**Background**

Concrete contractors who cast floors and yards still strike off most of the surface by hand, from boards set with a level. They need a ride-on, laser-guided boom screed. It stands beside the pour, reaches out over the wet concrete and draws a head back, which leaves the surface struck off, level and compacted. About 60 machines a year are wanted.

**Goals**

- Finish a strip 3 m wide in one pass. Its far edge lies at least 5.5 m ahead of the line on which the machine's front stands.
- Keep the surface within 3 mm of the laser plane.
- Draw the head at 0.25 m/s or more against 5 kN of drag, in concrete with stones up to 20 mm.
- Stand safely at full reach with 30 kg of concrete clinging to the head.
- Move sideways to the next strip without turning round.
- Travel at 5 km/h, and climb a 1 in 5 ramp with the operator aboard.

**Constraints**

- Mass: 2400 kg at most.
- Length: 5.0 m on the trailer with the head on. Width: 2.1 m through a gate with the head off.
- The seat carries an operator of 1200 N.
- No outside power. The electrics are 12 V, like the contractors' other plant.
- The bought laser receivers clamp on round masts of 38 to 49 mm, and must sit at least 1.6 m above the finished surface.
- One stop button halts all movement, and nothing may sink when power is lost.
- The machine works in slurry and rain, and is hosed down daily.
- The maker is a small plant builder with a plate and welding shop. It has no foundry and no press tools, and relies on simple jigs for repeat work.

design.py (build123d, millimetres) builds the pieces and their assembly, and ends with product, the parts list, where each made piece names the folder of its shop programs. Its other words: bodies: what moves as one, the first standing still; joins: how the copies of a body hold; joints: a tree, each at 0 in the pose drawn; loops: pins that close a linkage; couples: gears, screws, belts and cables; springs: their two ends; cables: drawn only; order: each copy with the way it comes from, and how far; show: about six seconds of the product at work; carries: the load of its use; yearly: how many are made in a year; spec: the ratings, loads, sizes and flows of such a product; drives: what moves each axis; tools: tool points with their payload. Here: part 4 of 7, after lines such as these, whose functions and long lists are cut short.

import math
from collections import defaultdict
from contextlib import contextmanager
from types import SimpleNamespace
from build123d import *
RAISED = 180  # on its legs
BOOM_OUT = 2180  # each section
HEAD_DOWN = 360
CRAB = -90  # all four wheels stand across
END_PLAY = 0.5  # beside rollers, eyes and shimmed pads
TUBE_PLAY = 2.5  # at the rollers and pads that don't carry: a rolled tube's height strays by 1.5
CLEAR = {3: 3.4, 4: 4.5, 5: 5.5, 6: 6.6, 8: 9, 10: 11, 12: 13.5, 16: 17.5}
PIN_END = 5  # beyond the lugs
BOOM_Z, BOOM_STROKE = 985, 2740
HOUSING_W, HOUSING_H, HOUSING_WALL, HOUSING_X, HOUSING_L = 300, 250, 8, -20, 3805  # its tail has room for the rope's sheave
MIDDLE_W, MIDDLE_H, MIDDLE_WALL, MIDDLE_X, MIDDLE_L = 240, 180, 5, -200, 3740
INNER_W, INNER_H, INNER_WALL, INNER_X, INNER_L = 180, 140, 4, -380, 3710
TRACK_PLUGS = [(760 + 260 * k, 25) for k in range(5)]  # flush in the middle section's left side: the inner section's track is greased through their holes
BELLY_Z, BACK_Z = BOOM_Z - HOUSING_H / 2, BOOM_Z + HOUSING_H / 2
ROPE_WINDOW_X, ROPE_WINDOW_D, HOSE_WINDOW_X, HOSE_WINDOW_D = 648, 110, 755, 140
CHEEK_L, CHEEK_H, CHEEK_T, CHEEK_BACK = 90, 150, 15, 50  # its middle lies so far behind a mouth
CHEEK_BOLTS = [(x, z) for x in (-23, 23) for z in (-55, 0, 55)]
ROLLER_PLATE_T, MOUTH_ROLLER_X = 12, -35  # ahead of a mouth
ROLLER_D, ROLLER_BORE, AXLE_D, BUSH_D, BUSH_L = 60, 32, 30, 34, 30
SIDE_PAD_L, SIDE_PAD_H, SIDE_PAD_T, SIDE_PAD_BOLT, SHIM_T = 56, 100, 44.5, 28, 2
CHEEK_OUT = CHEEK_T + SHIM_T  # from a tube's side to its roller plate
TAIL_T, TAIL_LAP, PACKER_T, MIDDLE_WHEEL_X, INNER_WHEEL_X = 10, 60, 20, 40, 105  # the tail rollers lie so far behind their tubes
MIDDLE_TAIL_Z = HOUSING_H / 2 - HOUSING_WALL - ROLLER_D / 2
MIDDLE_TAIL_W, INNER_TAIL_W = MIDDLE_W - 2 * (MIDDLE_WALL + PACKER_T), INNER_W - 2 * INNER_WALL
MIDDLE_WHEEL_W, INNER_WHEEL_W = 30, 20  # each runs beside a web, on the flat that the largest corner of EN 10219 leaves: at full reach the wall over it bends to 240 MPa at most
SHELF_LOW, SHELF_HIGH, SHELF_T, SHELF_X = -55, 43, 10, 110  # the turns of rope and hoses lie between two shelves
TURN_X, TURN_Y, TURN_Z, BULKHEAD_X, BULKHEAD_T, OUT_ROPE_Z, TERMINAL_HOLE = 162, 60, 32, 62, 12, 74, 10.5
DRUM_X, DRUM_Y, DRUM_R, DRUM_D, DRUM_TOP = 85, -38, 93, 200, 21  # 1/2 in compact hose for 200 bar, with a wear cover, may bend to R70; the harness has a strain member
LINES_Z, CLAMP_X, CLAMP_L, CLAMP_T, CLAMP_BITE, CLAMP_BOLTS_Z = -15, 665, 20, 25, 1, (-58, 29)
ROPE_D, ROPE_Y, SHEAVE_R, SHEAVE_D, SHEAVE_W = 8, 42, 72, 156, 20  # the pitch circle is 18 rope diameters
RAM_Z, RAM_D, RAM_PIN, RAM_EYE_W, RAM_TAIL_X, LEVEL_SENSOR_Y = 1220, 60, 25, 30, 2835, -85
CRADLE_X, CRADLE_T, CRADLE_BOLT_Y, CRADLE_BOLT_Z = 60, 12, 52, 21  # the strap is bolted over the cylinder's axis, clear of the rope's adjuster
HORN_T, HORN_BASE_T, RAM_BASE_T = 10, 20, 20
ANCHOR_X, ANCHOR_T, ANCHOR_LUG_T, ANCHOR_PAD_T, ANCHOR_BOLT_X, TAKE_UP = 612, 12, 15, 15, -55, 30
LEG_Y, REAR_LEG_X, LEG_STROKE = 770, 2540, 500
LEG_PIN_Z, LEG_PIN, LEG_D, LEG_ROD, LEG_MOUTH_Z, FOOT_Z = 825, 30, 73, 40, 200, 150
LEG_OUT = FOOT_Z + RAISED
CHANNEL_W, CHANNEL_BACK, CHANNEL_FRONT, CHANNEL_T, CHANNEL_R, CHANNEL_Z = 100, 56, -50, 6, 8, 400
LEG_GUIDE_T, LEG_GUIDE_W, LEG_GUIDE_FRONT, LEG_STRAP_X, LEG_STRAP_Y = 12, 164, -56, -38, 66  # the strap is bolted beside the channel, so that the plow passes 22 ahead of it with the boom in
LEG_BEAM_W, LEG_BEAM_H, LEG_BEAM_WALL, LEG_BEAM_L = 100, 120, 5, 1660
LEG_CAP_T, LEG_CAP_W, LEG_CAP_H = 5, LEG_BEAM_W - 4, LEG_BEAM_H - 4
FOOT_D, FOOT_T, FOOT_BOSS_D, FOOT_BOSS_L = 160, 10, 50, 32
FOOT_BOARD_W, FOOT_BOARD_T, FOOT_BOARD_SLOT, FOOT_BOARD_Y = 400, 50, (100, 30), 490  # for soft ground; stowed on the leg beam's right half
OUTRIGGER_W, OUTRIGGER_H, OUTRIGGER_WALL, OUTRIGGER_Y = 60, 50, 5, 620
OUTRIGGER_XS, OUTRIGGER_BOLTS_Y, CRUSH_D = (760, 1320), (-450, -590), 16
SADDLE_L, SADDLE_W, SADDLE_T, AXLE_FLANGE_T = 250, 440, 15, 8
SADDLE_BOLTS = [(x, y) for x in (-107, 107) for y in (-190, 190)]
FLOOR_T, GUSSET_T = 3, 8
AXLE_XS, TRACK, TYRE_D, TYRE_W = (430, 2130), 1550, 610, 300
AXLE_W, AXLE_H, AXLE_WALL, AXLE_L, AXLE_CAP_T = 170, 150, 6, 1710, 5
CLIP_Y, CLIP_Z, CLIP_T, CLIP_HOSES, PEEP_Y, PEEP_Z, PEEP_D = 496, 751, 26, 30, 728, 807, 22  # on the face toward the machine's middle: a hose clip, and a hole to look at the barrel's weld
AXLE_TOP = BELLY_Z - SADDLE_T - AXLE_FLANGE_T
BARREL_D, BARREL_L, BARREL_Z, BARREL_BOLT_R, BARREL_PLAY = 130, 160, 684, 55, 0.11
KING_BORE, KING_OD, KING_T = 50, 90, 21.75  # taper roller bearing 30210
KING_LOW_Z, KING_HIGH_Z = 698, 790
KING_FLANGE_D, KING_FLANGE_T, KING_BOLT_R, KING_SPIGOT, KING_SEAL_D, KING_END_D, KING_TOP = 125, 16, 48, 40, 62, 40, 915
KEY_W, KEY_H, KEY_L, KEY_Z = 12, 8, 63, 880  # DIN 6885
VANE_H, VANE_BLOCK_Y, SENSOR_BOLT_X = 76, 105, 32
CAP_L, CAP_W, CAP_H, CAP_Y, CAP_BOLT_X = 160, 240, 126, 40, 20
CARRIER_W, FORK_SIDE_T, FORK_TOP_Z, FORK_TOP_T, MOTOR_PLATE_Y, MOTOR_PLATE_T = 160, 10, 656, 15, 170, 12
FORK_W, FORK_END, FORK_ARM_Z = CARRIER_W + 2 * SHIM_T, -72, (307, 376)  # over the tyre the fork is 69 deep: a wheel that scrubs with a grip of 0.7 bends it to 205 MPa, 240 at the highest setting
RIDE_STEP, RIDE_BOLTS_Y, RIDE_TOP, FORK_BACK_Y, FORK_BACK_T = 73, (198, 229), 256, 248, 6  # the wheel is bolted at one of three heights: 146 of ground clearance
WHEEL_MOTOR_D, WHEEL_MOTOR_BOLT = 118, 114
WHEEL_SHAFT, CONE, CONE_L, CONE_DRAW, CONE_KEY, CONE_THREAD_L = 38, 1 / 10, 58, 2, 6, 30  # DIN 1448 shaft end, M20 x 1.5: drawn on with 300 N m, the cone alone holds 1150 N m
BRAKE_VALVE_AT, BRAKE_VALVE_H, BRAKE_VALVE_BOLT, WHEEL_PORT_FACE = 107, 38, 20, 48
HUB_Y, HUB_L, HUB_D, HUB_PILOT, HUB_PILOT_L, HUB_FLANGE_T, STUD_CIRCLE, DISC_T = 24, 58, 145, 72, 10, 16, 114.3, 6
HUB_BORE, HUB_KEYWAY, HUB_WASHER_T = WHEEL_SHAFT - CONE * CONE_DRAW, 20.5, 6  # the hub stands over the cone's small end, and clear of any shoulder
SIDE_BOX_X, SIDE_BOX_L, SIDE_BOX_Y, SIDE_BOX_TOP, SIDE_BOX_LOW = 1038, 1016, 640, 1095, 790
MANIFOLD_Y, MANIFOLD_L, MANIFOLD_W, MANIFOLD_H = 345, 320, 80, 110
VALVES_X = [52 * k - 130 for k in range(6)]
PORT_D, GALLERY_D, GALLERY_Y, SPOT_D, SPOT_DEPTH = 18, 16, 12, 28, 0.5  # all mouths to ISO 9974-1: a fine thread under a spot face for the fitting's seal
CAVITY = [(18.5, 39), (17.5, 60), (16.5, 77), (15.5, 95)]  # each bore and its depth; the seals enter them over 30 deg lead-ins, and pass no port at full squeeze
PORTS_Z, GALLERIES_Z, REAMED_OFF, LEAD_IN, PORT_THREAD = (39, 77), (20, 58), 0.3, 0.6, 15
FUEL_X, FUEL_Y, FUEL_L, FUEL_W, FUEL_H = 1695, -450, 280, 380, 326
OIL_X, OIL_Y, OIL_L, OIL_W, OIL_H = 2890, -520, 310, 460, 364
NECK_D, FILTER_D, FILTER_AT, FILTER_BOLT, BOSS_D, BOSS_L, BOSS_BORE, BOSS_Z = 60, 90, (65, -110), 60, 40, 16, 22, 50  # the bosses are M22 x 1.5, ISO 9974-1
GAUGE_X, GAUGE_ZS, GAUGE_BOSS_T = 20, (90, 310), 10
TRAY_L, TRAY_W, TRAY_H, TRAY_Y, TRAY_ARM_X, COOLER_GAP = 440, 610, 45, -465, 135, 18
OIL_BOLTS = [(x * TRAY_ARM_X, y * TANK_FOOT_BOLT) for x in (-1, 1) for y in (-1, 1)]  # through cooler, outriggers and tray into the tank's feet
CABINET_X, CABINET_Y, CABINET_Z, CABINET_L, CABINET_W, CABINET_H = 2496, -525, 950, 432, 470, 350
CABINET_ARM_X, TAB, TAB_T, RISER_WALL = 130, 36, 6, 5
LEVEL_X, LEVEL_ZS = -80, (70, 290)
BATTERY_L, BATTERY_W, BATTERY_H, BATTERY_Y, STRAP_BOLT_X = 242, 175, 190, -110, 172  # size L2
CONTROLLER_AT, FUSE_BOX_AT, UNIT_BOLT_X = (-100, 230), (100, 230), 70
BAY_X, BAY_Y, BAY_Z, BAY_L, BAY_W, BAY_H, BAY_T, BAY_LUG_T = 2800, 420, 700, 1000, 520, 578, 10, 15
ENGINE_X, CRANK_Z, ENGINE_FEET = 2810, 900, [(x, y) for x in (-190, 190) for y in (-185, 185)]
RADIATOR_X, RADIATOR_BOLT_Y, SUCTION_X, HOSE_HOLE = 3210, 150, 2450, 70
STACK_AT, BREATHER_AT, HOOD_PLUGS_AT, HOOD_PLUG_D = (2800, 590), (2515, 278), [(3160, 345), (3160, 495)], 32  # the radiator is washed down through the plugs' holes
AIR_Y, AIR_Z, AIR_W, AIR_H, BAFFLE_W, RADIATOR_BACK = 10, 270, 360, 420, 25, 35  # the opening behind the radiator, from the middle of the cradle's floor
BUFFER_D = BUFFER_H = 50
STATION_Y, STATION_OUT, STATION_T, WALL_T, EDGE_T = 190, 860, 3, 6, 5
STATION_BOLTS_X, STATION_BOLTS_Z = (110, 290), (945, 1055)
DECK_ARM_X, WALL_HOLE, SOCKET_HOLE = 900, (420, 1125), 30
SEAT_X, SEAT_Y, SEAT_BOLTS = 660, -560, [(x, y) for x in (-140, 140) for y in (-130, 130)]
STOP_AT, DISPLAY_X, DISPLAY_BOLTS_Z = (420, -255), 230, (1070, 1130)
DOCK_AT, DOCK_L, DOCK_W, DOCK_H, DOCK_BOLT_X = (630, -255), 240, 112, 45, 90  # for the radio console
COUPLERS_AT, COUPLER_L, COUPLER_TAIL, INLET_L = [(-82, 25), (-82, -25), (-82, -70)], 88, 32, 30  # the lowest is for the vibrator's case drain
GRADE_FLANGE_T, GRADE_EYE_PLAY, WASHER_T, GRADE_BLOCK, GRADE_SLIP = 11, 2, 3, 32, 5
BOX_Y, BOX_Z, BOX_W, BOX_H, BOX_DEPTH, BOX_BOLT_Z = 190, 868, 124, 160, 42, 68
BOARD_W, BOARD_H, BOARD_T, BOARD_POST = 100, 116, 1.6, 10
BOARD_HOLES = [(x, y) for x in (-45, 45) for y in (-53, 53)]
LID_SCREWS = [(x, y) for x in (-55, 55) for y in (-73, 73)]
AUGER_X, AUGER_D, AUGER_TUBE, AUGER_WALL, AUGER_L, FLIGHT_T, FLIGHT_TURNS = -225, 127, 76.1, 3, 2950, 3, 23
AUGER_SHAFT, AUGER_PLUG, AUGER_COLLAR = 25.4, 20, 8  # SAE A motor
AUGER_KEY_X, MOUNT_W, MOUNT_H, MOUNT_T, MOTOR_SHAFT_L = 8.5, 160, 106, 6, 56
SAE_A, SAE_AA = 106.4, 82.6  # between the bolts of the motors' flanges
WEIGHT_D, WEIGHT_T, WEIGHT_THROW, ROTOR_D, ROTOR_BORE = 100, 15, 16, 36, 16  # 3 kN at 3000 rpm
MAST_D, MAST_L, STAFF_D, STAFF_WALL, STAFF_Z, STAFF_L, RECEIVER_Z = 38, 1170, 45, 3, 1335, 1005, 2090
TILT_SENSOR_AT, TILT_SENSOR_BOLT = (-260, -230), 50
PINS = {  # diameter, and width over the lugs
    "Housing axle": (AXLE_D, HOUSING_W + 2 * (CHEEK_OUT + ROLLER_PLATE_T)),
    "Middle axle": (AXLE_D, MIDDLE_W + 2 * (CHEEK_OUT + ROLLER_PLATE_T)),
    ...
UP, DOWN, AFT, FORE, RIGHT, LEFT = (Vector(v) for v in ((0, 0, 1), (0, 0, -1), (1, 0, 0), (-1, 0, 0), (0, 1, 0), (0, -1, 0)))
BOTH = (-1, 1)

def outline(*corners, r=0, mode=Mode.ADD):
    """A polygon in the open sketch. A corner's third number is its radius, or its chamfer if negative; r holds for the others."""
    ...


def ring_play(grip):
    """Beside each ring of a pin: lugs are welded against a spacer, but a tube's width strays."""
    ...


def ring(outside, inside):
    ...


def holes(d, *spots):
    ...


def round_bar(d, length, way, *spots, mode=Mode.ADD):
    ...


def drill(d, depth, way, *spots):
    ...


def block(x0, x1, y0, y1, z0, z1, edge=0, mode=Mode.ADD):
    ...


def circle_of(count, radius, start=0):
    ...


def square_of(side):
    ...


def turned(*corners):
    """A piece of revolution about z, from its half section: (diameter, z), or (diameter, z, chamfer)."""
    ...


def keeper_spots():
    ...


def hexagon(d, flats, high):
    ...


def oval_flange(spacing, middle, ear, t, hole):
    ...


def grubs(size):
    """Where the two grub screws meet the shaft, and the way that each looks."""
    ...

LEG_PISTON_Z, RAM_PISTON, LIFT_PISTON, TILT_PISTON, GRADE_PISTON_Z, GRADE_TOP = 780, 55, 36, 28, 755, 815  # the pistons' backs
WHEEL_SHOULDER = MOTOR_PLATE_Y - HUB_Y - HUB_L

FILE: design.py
def make_wheel_motor():
    """Its flange seats on z = 0; the shaft points to -z."""
    with BuildPart() as case:
        add(turned((48.1, 3 - WHEEL_SHOULDER), (96, 3 - WHEEL_SHOULDER, 5), (104, -18), (WHEEL_MOTOR_D, -18), (WHEEL_MOTOR_D, 62), (112, 64), (112, 70), (WHEEL_MOTOR_D, 72), (WHEEL_MOTOR_D, 135, 6), (0, 135), (0, -10), (70.1, -10), (70.1, -60), (48.1, -60)))
        with BuildSketch(Plane.XY.offset(-18)):
            RectangleRounded(144, 144, 15)
            holes(90, (0, 0))
            holes(CLEAR[12], *square_of(WHEEL_MOTOR_BOLT))
        extrude(amount=18)
        block(-60, 60, -70, -WHEEL_PORT_FACE, 78, 140, mode=Mode.SUBTRACT)  # the port face
        drill(8, 16, RIGHT, *[(x * BRAKE_VALVE_BOLT, -WHEEL_PORT_FACE, BRAKE_VALVE_AT) for x in BOTH])
    return case.part


def make_brake_valve():
    """It stands on a wheel motor's port face."""
    with BuildPart() as valve:
        block(-38, 38, -26, 26, 0, BRAKE_VALVE_H)
        round_bar(22, 112, AFT, (-56, -13, 18), (-56, 13, 18))  # the counterbalance and relief cartridges
        drill(CLEAR[8], BRAKE_VALVE_H, UP, (BRAKE_VALVE_BOLT, 0, 0), (-BRAKE_VALVE_BOLT, 0, 0))
    return valve.part


def make_wheel_shaft():
    """With its key, which lies parallel to the axis."""
    big = CONE_DRAW - WHEEL_SHOULDER
    small, end, d = big - CONE_L, big - CONE_L - CONE_THREAD_L, WHEEL_SHAFT - 0.01
    with BuildPart() as shaft:
        add(turned((0, end), (20, end, 1), (20, small), (d - CONE * CONE_L, small), (d, big), (d, big + 2), (48, big + 2), (48, -59.95), (70, -59.95), (70, -10.05), (0, -10.05)))
        block(0, HUB_KEYWAY - 0.3, 0.02 - CONE_KEY / 2, CONE_KEY / 2 - 0.02, small + 4, big - 4)
    return shaft.part


def make_wheel_rim():
    """About z, which points inboard from the middle of the tyre."""
    disc = HUB_Y + HUB_PILOT_L
    with BuildPart() as rim:
        add(turned((HUB_PILOT, disc - DISC_T), (200, disc - DISC_T), (270, 8), (286, -60), (298, -76), (298, -124), (334, -134), (340, -128), (304, -118), (304, 118), (340, 128), (334, 134), (298, 124), (298, 76), (280, 14), (203, disc), (HUB_PILOT, disc)))
        drill(CLEAR[12], DISC_T, DOWN, *[(x, y, disc) for x, y in circle_of(5, STUD_CIRCLE / 2)])
    return rim.part


def make_tyre():
    crown, side = TYRE_D / 2, TYRE_W / 2
    half = [(152, 118), (170, 128), (205, side + 2, 60), (crown - 28, side - 2, 55), (crown - 4, 96, 45), (crown - 2, 62), (crown - 9, 61), (crown - 9, 53), (crown - 1, 52), (crown, 20), (crown - 8, 19), (crown - 8, 12), (crown, 11)]
    with BuildPart() as tyre:
        with BuildSketch(Plane.XZ):
            outline(*half, *[(c[0], -c[1], *c[2:]) for c in half[::-1]])
        revolve(axis=Axis.Z)
        for way, start in ((1, 0), (-1, 6)):  # the turf tread's cross grooves
            with BuildSketch():
                with PolarLocations(crown, 30, start):
                    Rectangle(22, 10)
            extrude(amount=way * side, mode=Mode.SUBTRACT)
    return tyre.part


def small_motor(spacing, hole, pilot, d, length, shaft):
    """Its flange seats on z = 0; the shaft points to -z."""
    with BuildPart() as case:
        add(oval_flange(spacing, d + 4, 2 * hole, 14, hole))
        add(turned((0, -6), (pilot, -6, 1), (pilot, 0), (d - 16, 0), (d - 16, length * 0.35), (d, length * 0.42), (d, length, 4), (0, length)))
        block(-d * 0.3, d * 0.3, 0, d / 2 + 8, length * 0.3, length * 0.75, edge=3)  # the ports
        drill(2 * hole + 6, length, UP, *[(x * spacing / 2, 0, 14) for x in BOTH])  # room for a socket
        drill(shaft + 0.1, 10, UP, (0, 0, -6))
        drill(shaft + 12.1, 36, UP, (0, 0, 4))
    return case.part


def motor_shaft(d, length):
    return turned((0, -length), (d, -length, 1), (d, 4.05), (d + 12, 4.05), (d + 12, 39.95), (0, 39.95))


def make_auger_motor():
    return small_motor(SAE_A, 13.5, 82.55, 90, 135, AUGER_SHAFT)


def make_auger_motor_shaft():
    with BuildPart() as shaft:
        add(motor_shaft(AUGER_SHAFT, MOTOR_SHAFT_L))
        block(-15.5, 0, -3.17, 3.17, 3 - MOTOR_SHAFT_L, -24)  # its key
    return shaft.part


def make_shaker_motor():
    with BuildPart() as case:
        add(small_motor(SAE_AA, 11, 50.8, 66, 95, ROTOR_BORE))
        block(-28, 28, -30, 41, 93, 125, edge=3)  # valve cover: flow regulator, relief and make-up check
        round_bar(16, 14, RIGHT, (0, 38, 109))  # case drain
    return case.part


def make_shaker_motor_shaft():
    with BuildPart() as shaft:
        add(motor_shaft(ROTOR_BORE - 0.03, 41))
        block(6.5, 10, -9, 9, -41, -18, mode=Mode.SUBTRACT)  # a flat for the set screw
    return shaft.part


def make_auger_flight():
    """Single right-hand helicoid flighting, one diameter a turn; it carries to the right, away from the plow's wing and the finished lane."""
    inside, outside = AUGER_TUBE / 2 + 0.2, AUGER_D / 2
    with BuildPart() as flight:
        with BuildLine() as path:
            for turn in range(FLIGHT_TURNS):
                Helix(AUGER_D, AUGER_D, inside, center=(0, 0, turn * AUGER_D))
        with BuildSketch(Plane.XZ):
            outline((inside, 0), (outside, 0), (outside, FLIGHT_T), (inside, FLIGHT_T))
        sweep(path=path.wire(), is_frenet=True)
    return flight.part


def make_valve():
    """A screw-in cartridge with its two coils; its nose is stepped for its seals."""
    nose = [(0, -90), (CAVITY[-1][0] - 0.1, -90, 1)]
    for (wide, depth), (narrow, _) in list(zip(CAVITY, CAVITY[1:]))[::-1]:
        nose += [(narrow - 0.1, 3 - depth), (wide - 0.1, 3 - depth)]
    with BuildPart() as valve:
        add(turned(*nose, (CAVITY[0][0] - 0.1, -12), (20, -12), (20, 0), (27, 0), (27, 9), (36, 9), (36, 44), (30, 45), (36, 46), (36, 81), (20, 81), (20, 90, 1), (0, 90)))
        block(-9, 9, -30, -14, 34, 56, edge=2)  # the keyed socket
    return valve.part


def coupler_halves(z):
    """The outline of a quick coupler's socket with the plug in it, from z on."""
    return [(24, z), (24, z + 24), (29, z + 25), (29, z + 50), (21, z + 52), (21, z + COUPLER_L - 10, 2), (0, z + COUPLER_L - 10)]


def make_coupler():
    """Its long tail screws through the plate and takes a lock nut and the machine's hose; the plug is on the head's hose."""
    return turned((0, -COUPLER_TAIL), (20, -COUPLER_TAIL, 1), (20, 0), (28, 0), (28, 10), *coupler_halves(10))


def make_angle_coupler():
    """The machine's hose comes into the side of its block; the plug is on the head's hose."""
    with BuildPart() as coupler:
        add(turned((0, -16), (20, -16, 1), (20, 0), (28, 0), (28, INLET_L), *coupler_halves(INLET_L)))
        round_bar(18, 22, FORE, (0, 0, INLET_L / 2))
    return coupler.part


def make_gauge():
    with BuildPart() as gauge:
        add(turned((0, -10), (12, -10, 1), (12, 0), (18, 0), (18, 24), (0, 24)))
        round_bar(63, 28, LEFT, (0, 14, 52))
    return gauge.part


# ======================================================================== bought: power unit

ENGINE_Z = BAY_Z + BAY_T + BUFFER_H  # its feet


def make_engine():
    """Three cylinders in line, 0.9 l; the flywheel faces forward."""
    crank = CRANK_Z - ENGINE_Z
    stack, breather = ((x - ENGINE_X, y - BAY_Y) for x, y in (STACK_AT, BREATHER_AT))
    with BuildPart() as engine:
        block(-170, 170, -95, 95, -30, 70, edge=18)  # sump
        block(-190, 200, -115, 115, 50, 350, edge=14)  # crankcase
        block(-175, 185, -85, 85, 340, 430, edge=10)  # head
        block(-160, 170, -55, 55, 420, 485, edge=22)  # rocker cover
        round_bar(300, 70, FORE, (-180, 0, crank))  # flywheel housing
        round_bar(110, 45, AFT, (195, 0, crank))  # crank pulley
        round_bar(80, 110, AFT, (195, 0, 290))  # water pump
        round_bar(320, 30, AFT, (295, 0, 290))  # fan
        round_bar(110, 130, AFT, (90, 150, 330))  # alternator
        round_bar(80, 170, AFT, (-182, 140, 200))  # starter
        round_bar(70, 90, RIGHT, (110, 110, 170))  # oil filter, dipstick and filler lie behind the door
        round_bar(12, 190, Vector(0, 0.6, 1), (25, 105, 110))
        round_bar(40, 70, Vector(0, 1, 1), (45, 105, 255))
        round_bar(24, 10, DOWN, (0, 0, -28))  # sump plug
        block(-60, 50, -175, -110, 220, 330, edge=8)  # injection pump with its stop solenoid
        round_bar(120, 290, AFT, (stack[0] - 230, stack[1] - 10, 430))  # silencer
        round_bar(50, 90, RIGHT, (-140, 70, 400))
        round_bar(44, 80, UP, (*stack, 460))
        round_bar(105, 270, AFT, (breather[0] + 8, -185, 420))  # air cleaner
        round_bar(46, 110, RIGHT, (-80, -185, 405))
        round_bar(46, 100, UP, (*breather, 440))
        with BuildSketch():
            with Locations(*[(x, 0) for x, y in ENGINE_FEET if y > 0]):
                RectangleRounded(60, 430, 20)
        extrude(amount=8)
        for x, y in ENGINE_FEET:
            block(x - 25, x + 25, *sorted((y * 0.45, y * 0.7)), 4, 90)
        drill(CLEAR[10], 8, UP, *[(x, y, 0) for x, y in ENGINE_FEET])
        drill(101.8, 12, AFT, (-250, 0, crank))  # SAE B
        drill(22.4, 48, AFT, (-250, 0, crank))
        drill(12, 24, AFT, *[(-250, y * 73, crank) for y in BOTH])
        drill(36, 20, DOWN, (*stack, 540), (*breather, 540))
    return engine.part


def make_pump():
    with BuildPart() as pump:
        add(oval_flange(146, 125, 30, 14, 14))
        add(turned((0, -41), (22.2, -41, 1), (22.2, -9), (101.6, -9, 1), (101.6, 0), (104, 0), (104, 40), (112, 50), (112, 170, 8), (0, 170)))
        block(-30, 30, 40, 95, 70, 160, edge=5)  # compensator with its proportional solenoid
        round_bar(50, 70, LEFT, (0, 0, 110))  # inlet, SAE 1 1/2
    return pump.part


def make_radiator():
    """Its shroud leads all of the fan's air into the core, and its back is a flat frame for the baffle."""
    with BuildPart() as radiator:
        for front, back, inset, mode in ((-45, -25, 0, Mode.ADD), (-43, -25, 2, Mode.SUBTRACT)):
            with BuildSketch(Plane.YZ.offset(front)):
                outline((inset - 190, 45), (190 - inset, 45), (190 - inset, 470), (70, 522 - inset), (-70, 522 - inset), (inset - 190, 470))
            extrude(amount=back - front, mode=mode)
        round_bar(350, 56, AFT, (-100, 0, 340))  # the ring round the fan
        drill(336, 60, AFT, (-100, 0, 340))
        block(-25, 25, -190, 190, 40, 480)
        block(-RADIATOR_BACK, RADIATOR_BACK, -200, 200, 0, 50, edge=6)
        block(-RADIATOR_BACK, RADIATOR_BACK, -200, 200, 470, 525, edge=10)
        with BuildSketch(Plane.YZ.offset(24)):
            with Locations((AIR_Y, AIR_Z - BAY_T)):
                Rectangle(AIR_W + 2 * BAFFLE_W, AIR_H + 2 * BAFFLE_W)
                Rectangle(AIR_W, AIR_H, mode=Mode.SUBTRACT)
        extrude(amount=RADIATOR_BACK - 24)
        round_bar(45, 22, UP, (0, 0, 522))
        block(-32, 32, 198, 238, 300, 460, edge=8)  # coolant bottle, behind the door
        block(-20, 20, 185, 200, 380, 420)
        drill(8, 18, UP, *[(0, y * RADIATOR_BOLT_Y, 0) for y in BOTH])
    return radiator.part


def make_radiator_baffle():
    """Foam, squeezed from 60 between the radiator and the cradle's wall, so that no hot air gets back to the fan"""
    with BuildPart() as frame:
        with BuildSketch():
            Rectangle(AIR_W + 2 * BAFFLE_W, AIR_H + 2 * BAFFLE_W)
            Rectangle(AIR_W, AIR_H, mode=Mode.SUBTRACT)
        extrude(amount=BAY_X + BAY_L / 2 - BAY_T - RADIATOR_X - RADIATOR_BACK)
    return frame.part


def make_exhaust_stack():
    with BuildPart() as stack:
        add(turned((30, -18), (36, -18, 1), (36, 0), (50, 0), (50, 140), (46, 140), (46, 4), (30, 4)))
        with Locations(Location((0, 0, 141), (0, -12, 0))):  # rain flap with its counterweight
            Cylinder(30, 5)
            with Locations((-34, 0, 8)):
                Box(60, 8, 26)
    return stack.part


def make_precleaner():
    return turned((30, -18), (36, -18, 1), (36, 0), (46, 0), (46, 45), (96, 52), (100, 76), (72, 94), (0, 100), (0, 60), (30, 60))


def make_cooler_core():
    """It hangs on four feet, which leave its air a way in."""
    with BuildPart() as core:
        block(-160, 160, -235, 130, -50, -6, edge=5)
        round_bar(36, 8 + COOLER_GAP, UP, *[(x, y, -8) for x, y in OIL_BOLTS])
        drill(26, 50, DOWN, *[(x, y, -8) for x, y in OIL_BOLTS])
        drill(CLEAR[8], 8 + COOLER_GAP, UP, *[(x, y, -8) for x, y in OIL_BOLTS])
    return core.part


def make_cooler_fan():
    with BuildPart() as fan:
        block(-148, 148, -228, 70, -105, -50, edge=5)
        add(Pos(0, -80, 0) * turned((0, -132), (90, -132, 5), (90, -118), (264, -118, 4), (264, -100), (0, -100)))
        with BuildSketch(Plane((0, -80, -118))):
            for d in range(120, 260, 32):
                ring(d + 12, d)
        extrude(amount=8, mode=Mode.SUBTRACT)
        drill(26, 70, DOWN, *[(x, y, -50) for x, y in OIL_BOLTS])
    return fan.part


def make_return_filter():
    with BuildPart() as case:
        add(turned((0, -200), (FILTER_D, -200, 4), (FILTER_D, 0), (146, 0), (146, 12), (90, 14), (90, 58), (96, 58), (96, 72, 3), (30, 74), (30, 88, 2), (0, 88)))
        round_bar(40, 76, RIGHT, (0, 0, 36))
        drill(CLEAR[8], 20, UP, *[(x, y, 0) for x, y in circle_of(4, FILTER_BOLT, 45)])
        drill(20, 10, UP, *[(x, y, 12) for x, y in circle_of(4, FILTER_BOLT, 45)])
    return case.part


def make_filler_neck():
    return turned((NECK_D - 8, 0), (NECK_D + 8, 0), (NECK_D + 8, 3), (NECK_D, 3), (NECK_D, 26, 1), (NECK_D - 8, 26))


def make_filler_cap():
    with BuildPart() as cap:
        add(turned((NECK_D, 10), (112, 10), (116, 30), (96, 44), (0, 48), (0, 26), (NECK_D, 26)))
        drill(16, 40, UP, *[(x, y, 8) for x, y in circle_of(10, 62)])
    return cap.part


def sight_gauge(spacing, bolt):
    with BuildPart() as gauge:
        with BuildSketch():
            SlotOverall(spacing + 28, 28, rotation=90)
        extrude(amount=10)
        drill(CLEAR[bolt], 10, UP, (0, spacing / 2, 0), (0, -spacing / 2, 0))
    return gauge.part


def make_oil_gauge():
    return sight_gauge(GAUGE_ZS[1] - GAUGE_ZS[0], 10)


def make_hose_adaptor():
    with BuildPart() as adaptor:
        add(hexagon(8, 30, 10))
        add(turned((8, -BOSS_L), (BOSS_BORE, -BOSS_L, 1), (BOSS_BORE, 0), (8, 0)))
    return adaptor.part


def make_drain_plug():
    return turned((0, -12), (BOSS_BORE, -12, 1), (BOSS_BORE, 0), (27, 0), (27, 4, 1), (10, 4), (10, -4), (0, -4))


def make_oil_thermometer():
    with BuildPart() as sensor:
        add(hexagon(8, 27, 10))
        add(turned((0, -40), (8, -40, 1), (8, -14), (BOSS_BORE, -14, 1), (BOSS_BORE, 0), (16, 0), (16, 30, 1), (0, 30)))
    return sensor.part


def make_fuel_sender():
    return turned((0, -50), (14, -50, 1), (14, -BOSS_L), (BOSS_BORE, -BOSS_L, 1), (BOSS_BORE, 0), (38, 0), (38, 20, 2), (0, 20))


def make_fuel_indicator():
    return sight_gauge(LEVEL_ZS[1] - LEVEL_ZS[0], 6)


# ======================================================================== bought: electrics and seat


def make_battery():
    with BuildPart() as battery:
        block(-BATTERY_L / 2, BATTERY_L / 2, -BATTERY_W / 2, BATTERY_W / 2, 0, BATTERY_H, edge=4)
        round_bar(18, 18, UP, *[(x * 92, 58, BATTERY_H) for x in BOTH])
    return battery.part


def wall_unit(high, deep):
    """A sealed case with two ears, and keyed sockets below."""
    with BuildPart() as case:
        block(-56, 56, -high / 2, high / 2, 0, deep, edge=5)
        block(-UNIT_BOLT_X - 12, UNIT_BOLT_X + 12, -16, 16, 0, 6)
        for x in BOTH:
            block(x * 26 - 20, x * 26 + 20, -high / 2 - 16, -high / 2 + 5, 8, 34, edge=3)
        drill(CLEAR[6], 6, UP, (UNIT_BOLT_X, 0, 0), (-UNIT_BOLT_X, 0, 0))
    return case.part


def make_controller():
    return wall_unit(150, 48)


def make_fuse_box():
    return wall_unit(130, 70)


def make_panel_switch():
    """Key switch or battery isolator."""
    with BuildPart() as switch:
        add(turned((0, -40), (22, -40, 1), (22, 0), (56, 0), (56, 10, 3), (0, 10)))
        block(-24, 24, -5, 5, 8, 24, edge=3)
    return switch.part

def make_switch_nut():
    return turned((22, 0), (32, 0, 1), (32, 7, 1), (22, 7))


def make_stop_box():
    with BuildPart() as box:
        block(-34, 34, -34, 34, 0, 52, edge=4)
        drill(6, 14, UP, (24, 0, 0), (-24, 0, 0))
    return box.part


def make_stop_button():
    return turned((0, 52), (29, 52), (29, 63), (20, 64), (20, 72), (40, 72, 1), (40, 91, 7), (0, 91))


def make_display():
    """On its post; the post's foot lies on z = 0, and y points up."""
    with BuildPart() as display:
        block(-22, 22, -55, 190, 0, 8)
        with Locations(Pos(-45, 240, 45) * Rot(0, -37, 0) * Rot(0, 0, 25)):  # turned to the seat
            block(-23, 23, -90, 90, -65, 65, edge=12)
            block(21, 25, -72, 72, -46, 46, mode=Mode.SUBTRACT)  # the screen
        round_bar(36, 60, Vector(-0.5, 0.6, 0.6), (0, 165, 14))
        drill(CLEAR[8], 8, UP, *[(0, z - sum(DISPLAY_BOLTS_Z) / 2, 0) for z in DISPLAY_BOLTS_Z])
    return display.part


def make_console():
    """Two joysticks, a row of switches and a stop button, between two upright guards; it stands on z = 0."""
    long, wide = DOCK_L / 2 - 5, DOCK_W / 2 - 5
    with BuildPart() as console:
        block(-long, long, -wide, wide, 0, 95, edge=8)
        drill(22, 9, UP, (DOCK_BOLT_X, 0, 0), (-DOCK_BOLT_X, 0, 0))
        with Locations((-55, 0, 93), (55, 0, 93)):
            add(turned((0, 0), (46, 0), (40, 14), (14, 28), (12, 45), (22, 52), (22, 74, 5), (0, 74)))
        round_bar(6, 20, UP, *[(20 * k, -36, 93) for k in range(-4, 5)])
        round_bar(30, 24, UP, (0, 10, 93))
        for x in BOTH:
            block(x * (long - 14) - 5, x * (long - 14) + 5, -40, 40, 90, 180, edge=4)
    return console.part


def make_work_light():
    """It shines along -x, and is bolted by its side on z = 0."""
    with BuildPart() as light:
        block(-28, 14, -50, 50, 6, 106, edge=9)
        with BuildSketch(Plane.YZ.offset(12)):
            with Locations((0, 56)):
                with GridLocations(1, 14, 1, 6):
                    Rectangle(76, 5)  # cooling fins
        extrude(amount=16)
        round_bar(26, 16, UP, (0, 0, 0))
        drill(8, 16, UP, (0, 0, 0))
    return light.part


def make_work_light_lens():
    with BuildPart() as lens:
        with BuildSketch(Plane.YZ.offset(-31)):
            with Locations((0, 56)):
                RectangleRounded(80, 80, 8)
        extrude(amount=3)
    return lens.part


def make_antenna():
    return turned((0, -10), (12, -10, 1), (12, 0), (20, 0), (20, 24), (32, 26), (22, 100, 4), (0, 100))


def make_receiver():
    """About the staff that its clamp grips."""
    with BuildPart() as receiver:
        block(38, 112, -55, 55, -110, 110, edge=16)
        for z in (-70, 40):
            block(-30, 50, -30, 30, z, z + 30, edge=6)
        round_bar(12, 40, FORE, (-28, 0, -55))
        round_bar(40, 14, FORE, (-62, 0, -55))
        round_bar(18, 18, DOWN, (80, 0, -108))
        drill(STAFF_D, 240, UP, (0, 0, -120))
        block(109, 113, -32, 32, -85, 85, mode=Mode.SUBTRACT)
    return receiver.part


def make_receiver_window():
    with BuildPart() as pane:
        block(109, 114, -32, 32, -85, 85)
    return pane.part


def make_tilt_sensor():
    with BuildPart() as sensor:
        block(-32, 32, -38, 38, 0, 36, edge=5)
        block(-14, 14, -TILT_SENSOR_BOLT - 11, TILT_SENSOR_BOLT + 11, 0, 5)
        round_bar(14, 16, FORE, (-30, 0, 20))
        drill(CLEAR[6], 5, UP, (0, TILT_SENSOR_BOLT, 0), (0, -TILT_SENSOR_BOLT, 0))
    return sensor.part


BOX_GLANDS, BOX_GLAND_Z = [21 * k for k in range(-2, 3)], 18


def make_driver_box():
    with BuildPart() as box:
        with BuildSketch():
            RectangleRounded(BOX_W, BOX_H, 7)
        extrude(amount=BOX_DEPTH)
        with BuildSketch(Plane.XY.offset(3)):
            RectangleRounded(BOX_W - 6, BOX_H - 6, 4)
            holes(13, *LID_SCREWS)
        extrude(amount=BOX_DEPTH, mode=Mode.SUBTRACT)
        round_bar(8, BOARD_POST - 3, UP, *[(x, y, 3) for x, y in BOARD_HOLES])
        round_bar(19, 16, LEFT, *[(x, 1 - BOX_H / 2, BOX_GLAND_Z) for x in BOX_GLANDS])  # cable glands
        drill(10, 24, LEFT, *[(x, 5 - BOX_H / 2, BOX_GLAND_Z) for x in BOX_GLANDS])
        drill(3, 8, DOWN, *[(x, y, BOARD_POST) for x, y in BOARD_HOLES])
        drill(4, 14, DOWN, *[(x, y, BOX_DEPTH) for x, y in LID_SCREWS])
        drill(CLEAR[6], 3, UP, (0, BOX_BOLT_Z, 0), (0, -BOX_BOLT_Z, 0))
    return box.part


def make_driver_box_lid():
    with BuildPart() as lid:
        with BuildSketch():
            RectangleRounded(BOX_W, BOX_H, 7)
            holes(CLEAR[4], *LID_SCREWS)
        extrude(amount=3)
    return lid.part


def make_seat():
    """It faces -x, and stands on its slides at z = 0."""
    with BuildPart() as seat:
        block(-170, 170, -155, 155, 0, 75, edge=6)
        for z, long, wide, x in ((60, 400, 400, -20), (85, 470, 465, -25), (140, 490, 480, -30), (180, 465, 470, -25), (195, 410, 430, -15)):
            with BuildSketch(Plane.XY.offset(z)):
                with Locations((x, 0)):
                    RectangleRounded(long, wide, wide * 0.26)
        loft()  # cushion
        drill(1000, 520, AFT, (-330, 0, 660))
        for z, thick, wide, x in ((110, 90, 380, 185), (200, 150, 460, 180), (330, 165, 490, 190), (470, 130, 450, 228), (590, 105, 380, 258), (635, 80, 310, 268), (650, 45, 240, 272)):
            with BuildSketch(Plane.XY.offset(z)):
                with Locations((x, 0)):
                    RectangleRounded(thick, wide, thick * 0.42)
        loft()  # backrest
        drill(560, 520, Vector(0.2, 0, 1), (-135, 0, 265))
        round_bar(12, 330, Vector(0.2, 0, 1), (139, 0, 280), mode=Mode.SUBTRACT)  # the backrest's seam
        for side in BOTH:
            block(-110, 215, side * 268 - 27, side * 268 + 27, 305, 350, edge=18)  # armrests
            round_bar(36, 70, RIGHT * side, (195, side * 190, 327))
        drill(8, 20, UP, *[(x, y, 0) for x, y in SEAT_BOLTS])
    return seat.part


# ======================================================================== putting together

places, bodies = defaultdict(list), defaultdict(list)
order, joins, joints, couples, drives, loops, springs = [], [], [], [], [], [], []
FRAME = Pos(0, 0, RAISED)
MIDDLE = FRAME * Pos(-BOOM_OUT, 0, 0)
INNER = MIDDLE * Pos(-BOOM_OUT, 0, 0)
LOWERED = INNER * Pos(0, 0, -HEAD_DOWN)
now = SimpleNamespace(body="frame", base=FRAME, steps=order)
SIDES = {-1: "left", 1: "right"}


def at(spot, z=UP, x=None):
    """A place: the piece's origin, and the ways its z and x point."""
    return Plane(spot, x_dir=x or (RIGHT if abs(Vector(z).X) > 0.9 else AFT), z_dir=z).location


def beside(side, x, y, z, t):
    """The place of an upright plate, t thick, whose inner face lies y off the middle."""
    return at((x, y + t if side > 0 else -y, z), LEFT)


def half_turn(side):
    return Rot(0, 0, 90 - 90 * side)


def point(spot):
    return [round(v, 3) for v in (now.base * Pos(spot)).position]


def heading(way):
    return [round(v, 4) for v in (now.base * Pos(way)).position - now.base.position]


@contextmanager
def on(body=None, base=None, shift=Pos()):
    """What is put inside moves with this body, and is measured from this base."""
    before = now.body, now.base
    now.body, now.base = body or now.body, (base or now.base) * shift
    yield
    now.body, now.base = before


def step(names, way, travel):
    moves = {"path": [heading(move) for move in way]} if isinstance(way, list) else {"from": heading(way), "travel": travel}
    now.steps.append({"put": list(names), **moves} if now.steps else {"put": list(names)})


@contextmanager
def aside(name, way, travel=400):
    """What is put inside is built as a group, which then comes in from that way."""
    outer, now.steps = now.steps, []
    yield
    order.append({"group": name, "steps": now.steps})
    now.steps = outer
    step(["@" + name], way, travel)


def copy(name, place, body=None):
    places[name].append(now.base * place)
    bodies[body or now.body].append(f"{name}-{len(places[name])}")
    return f"{name}-{len(places[name])}"


def put(name, place, way=UP, travel=150, body=None, **joined):
    """One copy, with its step and its joins, such as weld=[other copies]."""
    new = copy(name, place, body)
    step([new], way, travel)
    for kind, others in joined.items():
        joins.extend([new, other, kind] for other in ([others] if isinstance(others, str) else others))
    return new


def unit(way, travel, *parts):
    """The parts of one bought unit, each (name, place, body), in one step."""
    names = [copy(*part) for part in parts]
    step(names, way, travel)
    return names


def row(name, way, travel, spots, z=None):
    names = [copy(name, at(spot, z or way)) for spot in spots]
    step(names, way, travel)
    return names


def bolts(d, length, way, *spots, nuts=None, room=10):
    """Their heads bear on the spots and look that way; nuts is the thickness between heads and nuts."""
    row(f"{'Bolt' if d > 4 else 'Screw'} M{d}x{length}", way, length + room, spots)
    if nuts:
        row(f"Nut M{d}", -way, length - nuts + 10, [Vector(spot) - way * nuts for spot in spots])


def pin_in(name, spot, way, out=None, washer=None):
    """A pin with its two rings, and a washer under each if one is named. It comes from that way; out leads the far ring out of a narrow gap."""
    d, grip = PINS[name]
    new = put(name, at(spot, way), way, grip + 30)
    for end in (way, -way):
        if washer:
            put(washer, at(Vector(spot) + end * (grip / 2 - WASHER_T), end), end, 20)
        put(f"Retaining ring {d}", at(Vector(spot) + end * (grip / 2 + ring_play(grip) + 0.05), end), [end * (PIN_END + 1), out] if out and end != way else end, 20, snap=new)
    return new


def joint(name, kind, moves, spot, axis, span=None, **more):
    joints.append({"name": name, "type": kind, "on": now.body, "moves": moves, "at": point(spot), "axis": heading(axis), **({"range": span} if span else {}), **more})


def drive(name, by, rated, peak, speed, brake=True):
    drives.append({"joint": name, "by": by, "rated": rated, "peak": peak, "speed": speed, "brake": brake})


def roller_in(name, kind, spot, room, way, travel):
    """A roller with its two bushes, as a body that turns about y."""
    with on(name), aside(name, way, travel):
        shell = put(kind, at(spot, RIGHT))
        for end in (LEFT, RIGHT):
            put("Roller bush", at(Vector(spot) + end * (room / 2 - END_PLAY - BUSH_L), end), end, 50, press=shell)
    joint(name, "hinge", name, spot, RIGHT)
    return shell


def sheave_in(name, spot, axis, way, travel):
    with on(name), aside(name, way, travel):
        wheel = put("Rope sheave", at(spot, axis))
        put("Sheave bush", at(Vector(spot) - axis * SHEAVE_W / 2, axis), axis, 40, press=wheel)
    joint(name, "hinge", name, spot, axis)


def grub_screws(size, seat, body):
    with on(body, shift=seat):
        for spot, way in grubs(size):
            put("Grub screw", at(spot + way * 5, way, UP), way, 10)


def bearing_in(name, size, seat, body):
    """A flanged bearing unit, locked to its shaft by two grub screws."""
    unit(LEFT, 80, (name + " bearing housing", seat), (name + " bearing outer ring", seat), (name + " bearing inner ring", seat, body))
    grub_screws(size, seat, body)


def manifold_in(place, way, travel, name, valves, blind=False):
    """A manifold with its six valves; at the end of the line its galleries are plugged."""
    with aside(name, way, travel), on(shift=place):
        put("Manifold", Pos())
        step([copy(valve, Pos(x, 0, MANIFOLD_H - SPOT_DEPTH)) for valve, x in zip(valves, VALVES_X)], UP, 110)
        if blind:
            row("Port plug", FORE, 30, [(SPOT_DEPTH - MANIFOLD_L / 2, -GALLERY_Y, z) for z in GALLERIES_Z])


# ---- the frame, welded
LEGS = {"left leg": (0, -LEG_Y), "right leg": (0, LEG_Y), "rear leg": (REAR_LEG_X, 0)}
OUTRIGGER_Z, LEG_BEAM_X = BELLY_Z - OUTRIGGER_H / 2, CHANNEL_BACK + LEG_BEAM_W / 2
housing = put("Housing tube", Pos(HOUSING_X, 0, BOOM_Z))
put("Housing end", at((HOUSING_X + HOUSING_L, 0, BOOM_Z), AFT), AFT, weld=housing)
leg_beam = put("Leg beam", Pos(LEG_BEAM_X, 0, BELLY_Z - LEG_BEAM_H / 2), DOWN, weld=housing)
for side, name in ((-1, "Tread rest"), (1, "Leg beam cap")):
    put(name, beside(side, LEG_BEAM_X, LEG_BEAM_L / 2, BELLY_Z - LEG_BEAM_H / 2, LEG_CAP_T), RIGHT * side, weld=leg_beam)
for x, y in LEGS.values():
    channel = put("Leg channel", Pos(x, y, CHANNEL_Z), FORE if y else DOWN, weld=leg_beam if y else housing)
    put("Leg guide", at((x, y, CHANNEL_Z), DOWN), DOWN, weld=channel)
for side in BOTH:
    for x in (-44, 36):
        put("Leg gusset", Pos(REAR_LEG_X + x, 0, BELLY_Z) * half_turn(side) * at((-GUSSET_T / 2, 0, 0), AFT), RIGHT * side, weld=[housing, channel])
for x in AXLE_XS:
    put("Axle saddle", Pos(x, 0, BELLY_Z - SADDLE_T), DOWN, weld=housing)
outriggers = [put("Outrigger", Pos(x, 0, OUTRIGGER_Z), DOWN, weld=housing) for x in OUTRIGGER_XS]
ARM_XS = (FUEL_X, CABINET_X - CABINET_ARM_X, CABINET_X + CABINET_ARM_X, OIL_X - TRAY_ARM_X, OIL_X + TRAY_ARM_X)
arms = [put("Short outrigger", Pos(x, 0, OUTRIGGER_Z), DOWN, weld=housing) for x in ARM_XS]
for x, arm in zip(ARM_XS[1:], arms[1:]):
    for y in OUTRIGGER_BOLTS_Y:
        put("Crush sleeve", Pos(x, y, BELLY_Z - OUTRIGGER_H), DOWN, 60, weld=arm)
put("Tank shelf", Pos(FUEL_X, FUEL_Y, BELLY_Z), weld=arms[0])
put("Tank tray", Pos(OIL_X, TRAY_Y, BELLY_Z), weld=arms[3:])
ram_base = put("Ram base", Pos(RAM_TAIL_X, 0, BACK_Z), weld=housing)
put("Ram cradle", at((CRADLE_X, 0, BACK_Z), AFT), weld=housing)
for side in BOTH:
    put("Cheek pad", beside(side, HOUSING_X + CHEEK_BACK, HOUSING_W / 2, BOOM_Z, CHEEK_T), RIGHT * side, weld=housing)
    put("Side floor", Pos(SIDE_BOX_X, 0, BELLY_Z) * half_turn(side), weld=outriggers)
    put("Ram lug", beside(side, RAM_TAIL_X, RAM_EYE_W / 2 + END_PLAY, BACK_Z + RAM_BASE_T, HORN_T), weld=ram_base)
for x in (BAY_X - BAY_L / 2 - SHIM_T - BAY_LUG_T, BAY_X + BAY_L / 2 + SHIM_T):
    put("Bay lug", at((x, HOUSING_W / 2, BOOM_Z), AFT), RIGHT, weld=housing)
for x in STATION_BOLTS_X:
    put("Station block", Pos(x, -STATION_Y, sum(STATION_BOLTS_Z) / 2), LEFT, weld=housing)
put("Short outrigger", Pos(DECK_ARM_X, 0, BACK_Z + OUTRIGGER_H / 2), weld=housing)  # the seat deck lies on it
put("Anchor pad", beside(1, ANCHOR_X + ANCHOR_BOLT_X, HOUSING_W / 2, BOOM_Z + TURN_Z, ANCHOR_PAD_T), RIGHT, weld=housing)
put("Foot board post", Pos(LEG_BEAM_X, FOOT_BOARD_Y, BELLY_Z), weld=leg_beam)

# At full reach the filled machine holds 27.5 kN m about the front feet: 1.36 times the boom's 20.2, and 1.25 times with 30 kg of concrete clinging.
# The controller lets the boom past half its stroke only on three loaded legs (on its wheels the machine holds 1.7 times there), draws no leg in
# until the boom is back, and stops boom-out and lift once the rear leg carries less than 1 kN. Within 150 of home it holds the head's pitch level, and so the plow clear of the legs.

# ---- three legs
for name, (x, y) in LEGS.items():
    leg = unit(FORE if y else [FORE * 110, DOWN * 700], 200, ("Leg cylinder", at((x, y, LEG_PIN_Z), DOWN)), ("Leg rod", at((x, y, LEG_PISTON_Z - LEG_OUT), DOWN), name))
    pin_in("Leg pin", (x, y, LEG_PIN_Z), LEFT if y < 0 else RIGHT)
    put("Leg strap", at((x, y, CHANNEL_Z - LEG_GUIDE_T), DOWN), FORE, 100)
    bolts(10, 25, DOWN, *[(x + LEG_STRAP_X, y + side * LEG_STRAP_Y, CHANNEL_Z - 2 * LEG_GUIDE_T) for side in BOTH])
    with on(name), aside(name + " foot", DOWN, 60):
        sole = put("Foot plate", Pos(x, y, FOOT_Z - LEG_OUT))
        put("Foot boss", Pos(x, y, FOOT_Z - LEG_OUT + FOOT_T), weld=sole)  # screwed up against the rod's shoulder, with thread locker
    joint(name, "slide", name, (x, y, LEG_MOUTH_Z), DOWN, [-LEG_OUT, LEG_STROKE - LEG_OUT])
    drive(name, leg, 20000, 56000, 100)


# ---- two axles, each with two steered and driven wheels
def wheel_leg(name, barrel):
    """About the kingpin; y points inboard."""
    fork, wheel, crab = name + " fork", name + " wheel", Rot(0, 0, CRAB)
    top, hub = BARREL_Z + BARREL_L, Vector(0, 0, TYRE_D / 2)
    low = at((0, 0, KING_LOW_Z + KING_T), DOWN)
    cups = [unit(DOWN, 80, ("Taper cup", low), ("Taper cone", low, fork))]
    put("Kingpin seal", at((0, 0, BARREL_Z + 1)), DOWN, 40, press=barrel)
    with on(fork, shift=crab):
        kingpin = put("Kingpin", Pos(0, 0, FORK_TOP_Z), DOWN, 260)
    cups.append(unit(UP, 150, ("Taper cup", Pos(0, 0, KING_HIGH_Z)), ("Taper cone", Pos(0, 0, KING_HIGH_Z), fork)))
    for cup, cone in cups:
        joins.extend([[cup, barrel, "press"], [cone, kingpin, "press"]])
    with on(fork, shift=crab):
        put("Kingpin nut", Pos(0, 0, KING_HIGH_Z + KING_T), UP, 130)
        put("Kingpin key", at((KING_END_D / 2 - 5, 0, KEY_Z), AFT, UP), AFT, 30)
        put("Steering magnet", Pos(0, 0, KING_TOP), UP, 30)  # set with thread locker; straight ahead is taught to the sensor
    vane = unit(UP, 110, ("Steering actuator", Pos(0, 0, top)), ("Steering rotor", Pos(0, 0, top) * crab, fork))
    bolts(10, 90, UP, *[(x, y, top + VANE_H) for x, y in circle_of(4, BARREL_BOLT_R, 45)])
    put("Steering sensor", Pos(0, 0, top + VANE_H))
    bolts(6, 16, UP, *[(x * (SENSOR_BOLT_X + 8), 0, top + VANE_H + 5) for x in BOTH])
    put("Steering cover", at((0, CAP_Y, AXLE_TOP + CAP_H), DOWN))
    bolts(6, 12, UP, *[(x * CAP_BOLT_X, VANE_BLOCK_Y, AXLE_TOP + CAP_H) for x in BOTH])
    joint(name + " steering", "hinge", fork, (0, 0, KING_HIGH_Z), UP, [-90 - CRAB, 90 - CRAB])
    drive(name + " steering", vane, 700, 900, 30)
    with on(fork, shift=crab):
        with aside(fork, DOWN, 100):
            crown = put("Fork top", Pos(0, 0, FORK_TOP_Z - FORK_TOP_T))
            sides = [put("Fork side", at(hub + AFT * x, AFT), AFT * math.copysign(1, x), weld=crown) for x in (FORK_W / 2, -FORK_W / 2 - FORK_SIDE_T)]
            put("Fork back", at(hub + RIGHT * (FORK_BACK_Y + FORK_BACK_T), LEFT), RIGHT, weld=sides)
        bolts(12, 30, DOWN, *[(x, y, FORK_TOP_Z - FORK_TOP_T) for x, y in circle_of(6, KING_BOLT_R)])
        with aside(name + " carrier", DOWN, 400):
            plate = put("Motor plate", at(hub + RIGHT * (MOTOR_PLATE_Y + MOTOR_PLATE_T), LEFT))
            for x in (CARRIER_W / 2 - MOTOR_PLATE_T, -CARRIER_W / 2):
                put("Carrier cheek", at(hub + AFT * x, AFT), RIGHT, weld=plate)
        for x in (CARRIER_W / 2, -FORK_W / 2):
            put("Carrier shim", at(hub + AFT * x, AFT), DOWN, 400)
        for out in (FORE, AFT):
            bolts(12, 25, out, *[hub + out * (FORK_W / 2 + FORK_SIDE_T) + (0, y, z) for y in RIDE_BOLTS_Y for z in (RIDE_TOP, RIDE_TOP - 2 * RIDE_STEP)])
        joint(wheel, "hinge", wheel, hub + RIGHT * HUB_Y, RIGHT)
        with on(shift=at(hub, RIGHT)):  # from here z points inboard along the wheel's axis
            motor = unit(DOWN, 200, ("Wheel motor", Pos(0, 0, MOTOR_PLATE_Y)), ("Wheel shaft", Pos(0, 0, MOTOR_PLATE_Y), wheel))
            bolts(12, 30, DOWN, *[(x, y, MOTOR_PLATE_Y - 18) for x, y in square_of(WHEEL_MOTOR_BOLT)])
            valve = Vector(0, -WHEEL_PORT_FACE, MOTOR_PLATE_Y + BRAKE_VALVE_AT)
            put("Brake valve", at(valve, LEFT), UP, 100)
            bolts(8, 50, LEFT, *[valve + (x * BRAKE_VALVE_BOLT, -BRAKE_VALVE_H, 0) for x in BOTH])
            with on(wheel):
                put("Wheel hub", Pos(0, 0, HUB_Y), DOWN, 100)
                put("Hub washer", at((0, 0, HUB_Y), DOWN), DOWN, 50)
                put("Hub nut", at((0, 0, HUB_Y - HUB_WASHER_T), DOWN), DOWN, 50)
                unit(DOWN, 300, ("Wheel rim", Pos()), ("Tyre", Pos()))
                bolts(12, 20, DOWN, *[(x, y, HUB_Y + HUB_PILOT_L - DISC_T) for x, y in circle_of(5, STUD_CIRCLE / 2)])
    drive(wheel, motor, 600, 800, 330)


for end, x, inward in zip(("front", "rear"), AXLE_XS, (AFT, FORE)):
    with aside(end + " axle", DOWN):
        beam = put("Axle beam", at((x, 0, AXLE_TOP - AXLE_H / 2), UP, -inward))
        put("Axle flange", Pos(x, 0, AXLE_TOP), weld=beam)
        barrels = {}
        for side in BOTH:
            put("Axle cap", beside(side, x, AXLE_L / 2, AXLE_TOP - AXLE_H / 2, AXLE_CAP_T), RIGHT * side, weld=beam)
            barrels[side] = put("Kingpin barrel", Pos(x, side * TRACK / 2, BARREL_Z), UP, 200, weld=beam)
        clips = [Vector(x, side * CLIP_Y, CLIP_Z) + inward * AXLE_W / 2 for side in BOTH]
        row("Hose clip", inward, 40, clips)
        bolts(6, 35, inward, *[spot + inward * CLIP_T for spot in clips])
        for side in BOTH:
            with on(shift=Pos(x, side * TRACK / 2, 0) * half_turn(-side)):
                wheel_leg(f"{end} {SIDES[side]}", barrels[side])
    bolts(12, 20, DOWN, *[(x + u, v, AXLE_TOP) for u, v in SADDLE_BOLTS])


# ---- the boom
def tail_rollers(section, x, width, wide, high, bush, long):
    """Two axles with a roller on each end. The upper pair carries; the lower one has a little play."""
    carrying = []
    for level, z in (("upper", high), ("lower", TUBE_PLAY - high)):
        spot = Vector(x, 0, BOOM_Z + z)
        axle = put(f"{section} tail axle", at(spot, RIGHT), RIGHT, width + 60)
        for side in BOTH:
            name, out = f"{section.lower()} tail {level} {SIDES[side]} roller", RIGHT * side
            middle = spot + out * ((width + wide) / 2 + END_PLAY)
            with on(name), aside(name, out, 60):
                shell = put(f"{section} tail roller", at(middle, out))
                put(bush, at(middle - out * long / 2, out), out, 50, press=shell)
            joint(name, "hinge", name, middle, RIGHT)
            put(f"{section} button", at(middle + out * (wide / 2 + END_PLAY), out), out, 40, press=axle)
            carrying += [(name, shell)] * (level == "upper")
    return carrying


def roller_plates(kind, mouth, width):
    """Both plates of a mouth, each with its side pad, on a shim."""
    for side in BOTH:
        out, face = RIGHT * side, width / 2 + CHEEK_OUT
        put("Cheek shim", beside(side, mouth + CHEEK_BACK, face - SHIM_T, BOOM_Z, SHIM_T), out, 50)
        with aside(f"{kind.lower()} {SIDES[side]} roller plate", out, 100):
            put(f"{kind} roller plate", beside(side, mouth, face, BOOM_Z, ROLLER_PLATE_T))
            put("Pad shim", at((mouth + MOUTH_ROLLER_X, side * face, BOOM_Z), -out), -out)
            put("Side pad", at((mouth + MOUTH_ROLLER_X, side * (face - SHIM_T), BOOM_Z), -out), -out)
            bolts(10, 35, out, *[(mouth + MOUTH_ROLLER_X, side * (face + ROLLER_PLATE_T), BOOM_Z + z * SIDE_PAD_BOLT) for z in BOTH])
        bolts(12, 25, out, *[(mouth + CHEEK_BACK + x, side * (face + ROLLER_PLATE_T), BOOM_Z + z) for x, z in CHEEK_BOLTS])


def mouth_roller(name, kind, mouth, width, z):
    spot = (mouth + MOUTH_ROLLER_X, 0, BOOM_Z + z)
    shell = roller_in(name, f"{kind} roller", spot, width + 2 * CHEEK_OUT, UP if z > 0 else DOWN, 150)
    pin_in(f"{kind} axle", spot, RIGHT)
    return shell


def rolls_on(name, shell, section, tube):
    couples.append({"follows": name, "drive": section, "between": [shell, tube], "friction": True})


MIDDLE_TAIL, INNER_TAIL, HORN_X = MIDDLE_X + MIDDLE_L, INNER_X + INNER_L, MIDDLE_X + CHEEK_BACK
with on("middle section", MIDDLE), aside("middle section", FORE, 1800):
    middle = put("Middle tube", Pos(MIDDLE_X, 0, BOOM_Z))
    horn_base = put("Horn base", Pos(HORN_X, 0, BOOM_Z + MIDDLE_H / 2), weld=middle)
    tails = []
    for side in BOTH:
        put("Cheek pad", beside(side, HORN_X, MIDDLE_W / 2, BOOM_Z, CHEEK_T), RIGHT * side, weld=middle)
        put("Boom horn", beside(side, HORN_X, RAM_EYE_W / 2 + END_PLAY, BOOM_Z + MIDDLE_H / 2 + HORN_BASE_T, HORN_T), weld=horn_base)
        packer = put("Tail packer", beside(side, MIDDLE_TAIL - TAIL_LAP / 2 - 5, MIDDLE_TAIL_W / 2, BOOM_Z, PACKER_T), AFT, weld=middle)
        tails.append(put("Middle tail plate", beside(side, MIDDLE_TAIL, MIDDLE_TAIL_W / 2 - TAIL_T, BOOM_Z, TAIL_T), AFT, weld=packer))
    for z in (SHELF_LOW - SHELF_T, SHELF_HIGH):
        put("Turn shelf", Pos(MIDDLE_TAIL, 0, BOOM_Z + z), AFT, weld=tails)
    row("Track plug", LEFT, 20, [(MIDDLE_X + x, -MIDDLE_W / 2, BOOM_Z + z) for x, z in TRACK_PLUGS])
    rope_turn, hose_turn = Vector(MIDDLE_TAIL + TURN_X, TURN_Y, BOOM_Z), Vector(MIDDLE_TAIL + DRUM_X, DRUM_Y, BOOM_Z)
    put("Hose roller", Pos(hose_turn), AFT, 300, body="hose roller")
    joint("hose roller", "hinge", "hose roller", hose_turn, UP)
    put("Roller spacer", Pos(hose_turn + UP * (DRUM_TOP + END_PLAY / 2)), AFT, 200)
    sheave_in("tail sheave", rope_turn + UP * TURN_Z, UP, AFT, 200)
    put("Tail spacer", at(rope_turn + UP * (TURN_Z - (SHEAVE_W + END_PLAY) / 2), DOWN), AFT)
    for name, spots in (("Turn pin", [(TURN_X, TURN_Y), (DRUM_X, DRUM_Y)]), ("Keeper pin", keeper_spots())):
        for x, y in spots:
            pin_in(name, (MIDDLE_TAIL + x, y, BOOM_Z + (SHELF_LOW + SHELF_HIGH) / 2), UP)
    for name, shell in tail_rollers("Middle", MIDDLE_TAIL + MIDDLE_WHEEL_X, MIDDLE_TAIL_W, MIDDLE_WHEEL_W, MIDDLE_TAIL_Z, "Roller bush", BUSH_L):
        rolls_on(name, shell, "boom", housing)
joint("boom", "slide", "middle section", (HOUSING_X, 0, BOOM_Z), FORE, [-BOOM_OUT, BOOM_STROKE - BOOM_OUT])
# A line is renewed with the boom together: with this clamp off it comes out at the nose with its stop and spring, and draws a cord in for the new one.
# That gets its screw-together fitting or its plug once it is through, and is pulled at the window to its spring's force while the clamp is done up.
put("Window grommet", at((HOSE_WINDOW_X, HOUSING_WALL - HOUSING_W / 2, BOOM_Z + LINES_Z), LEFT), LEFT, 20, snap=housing)
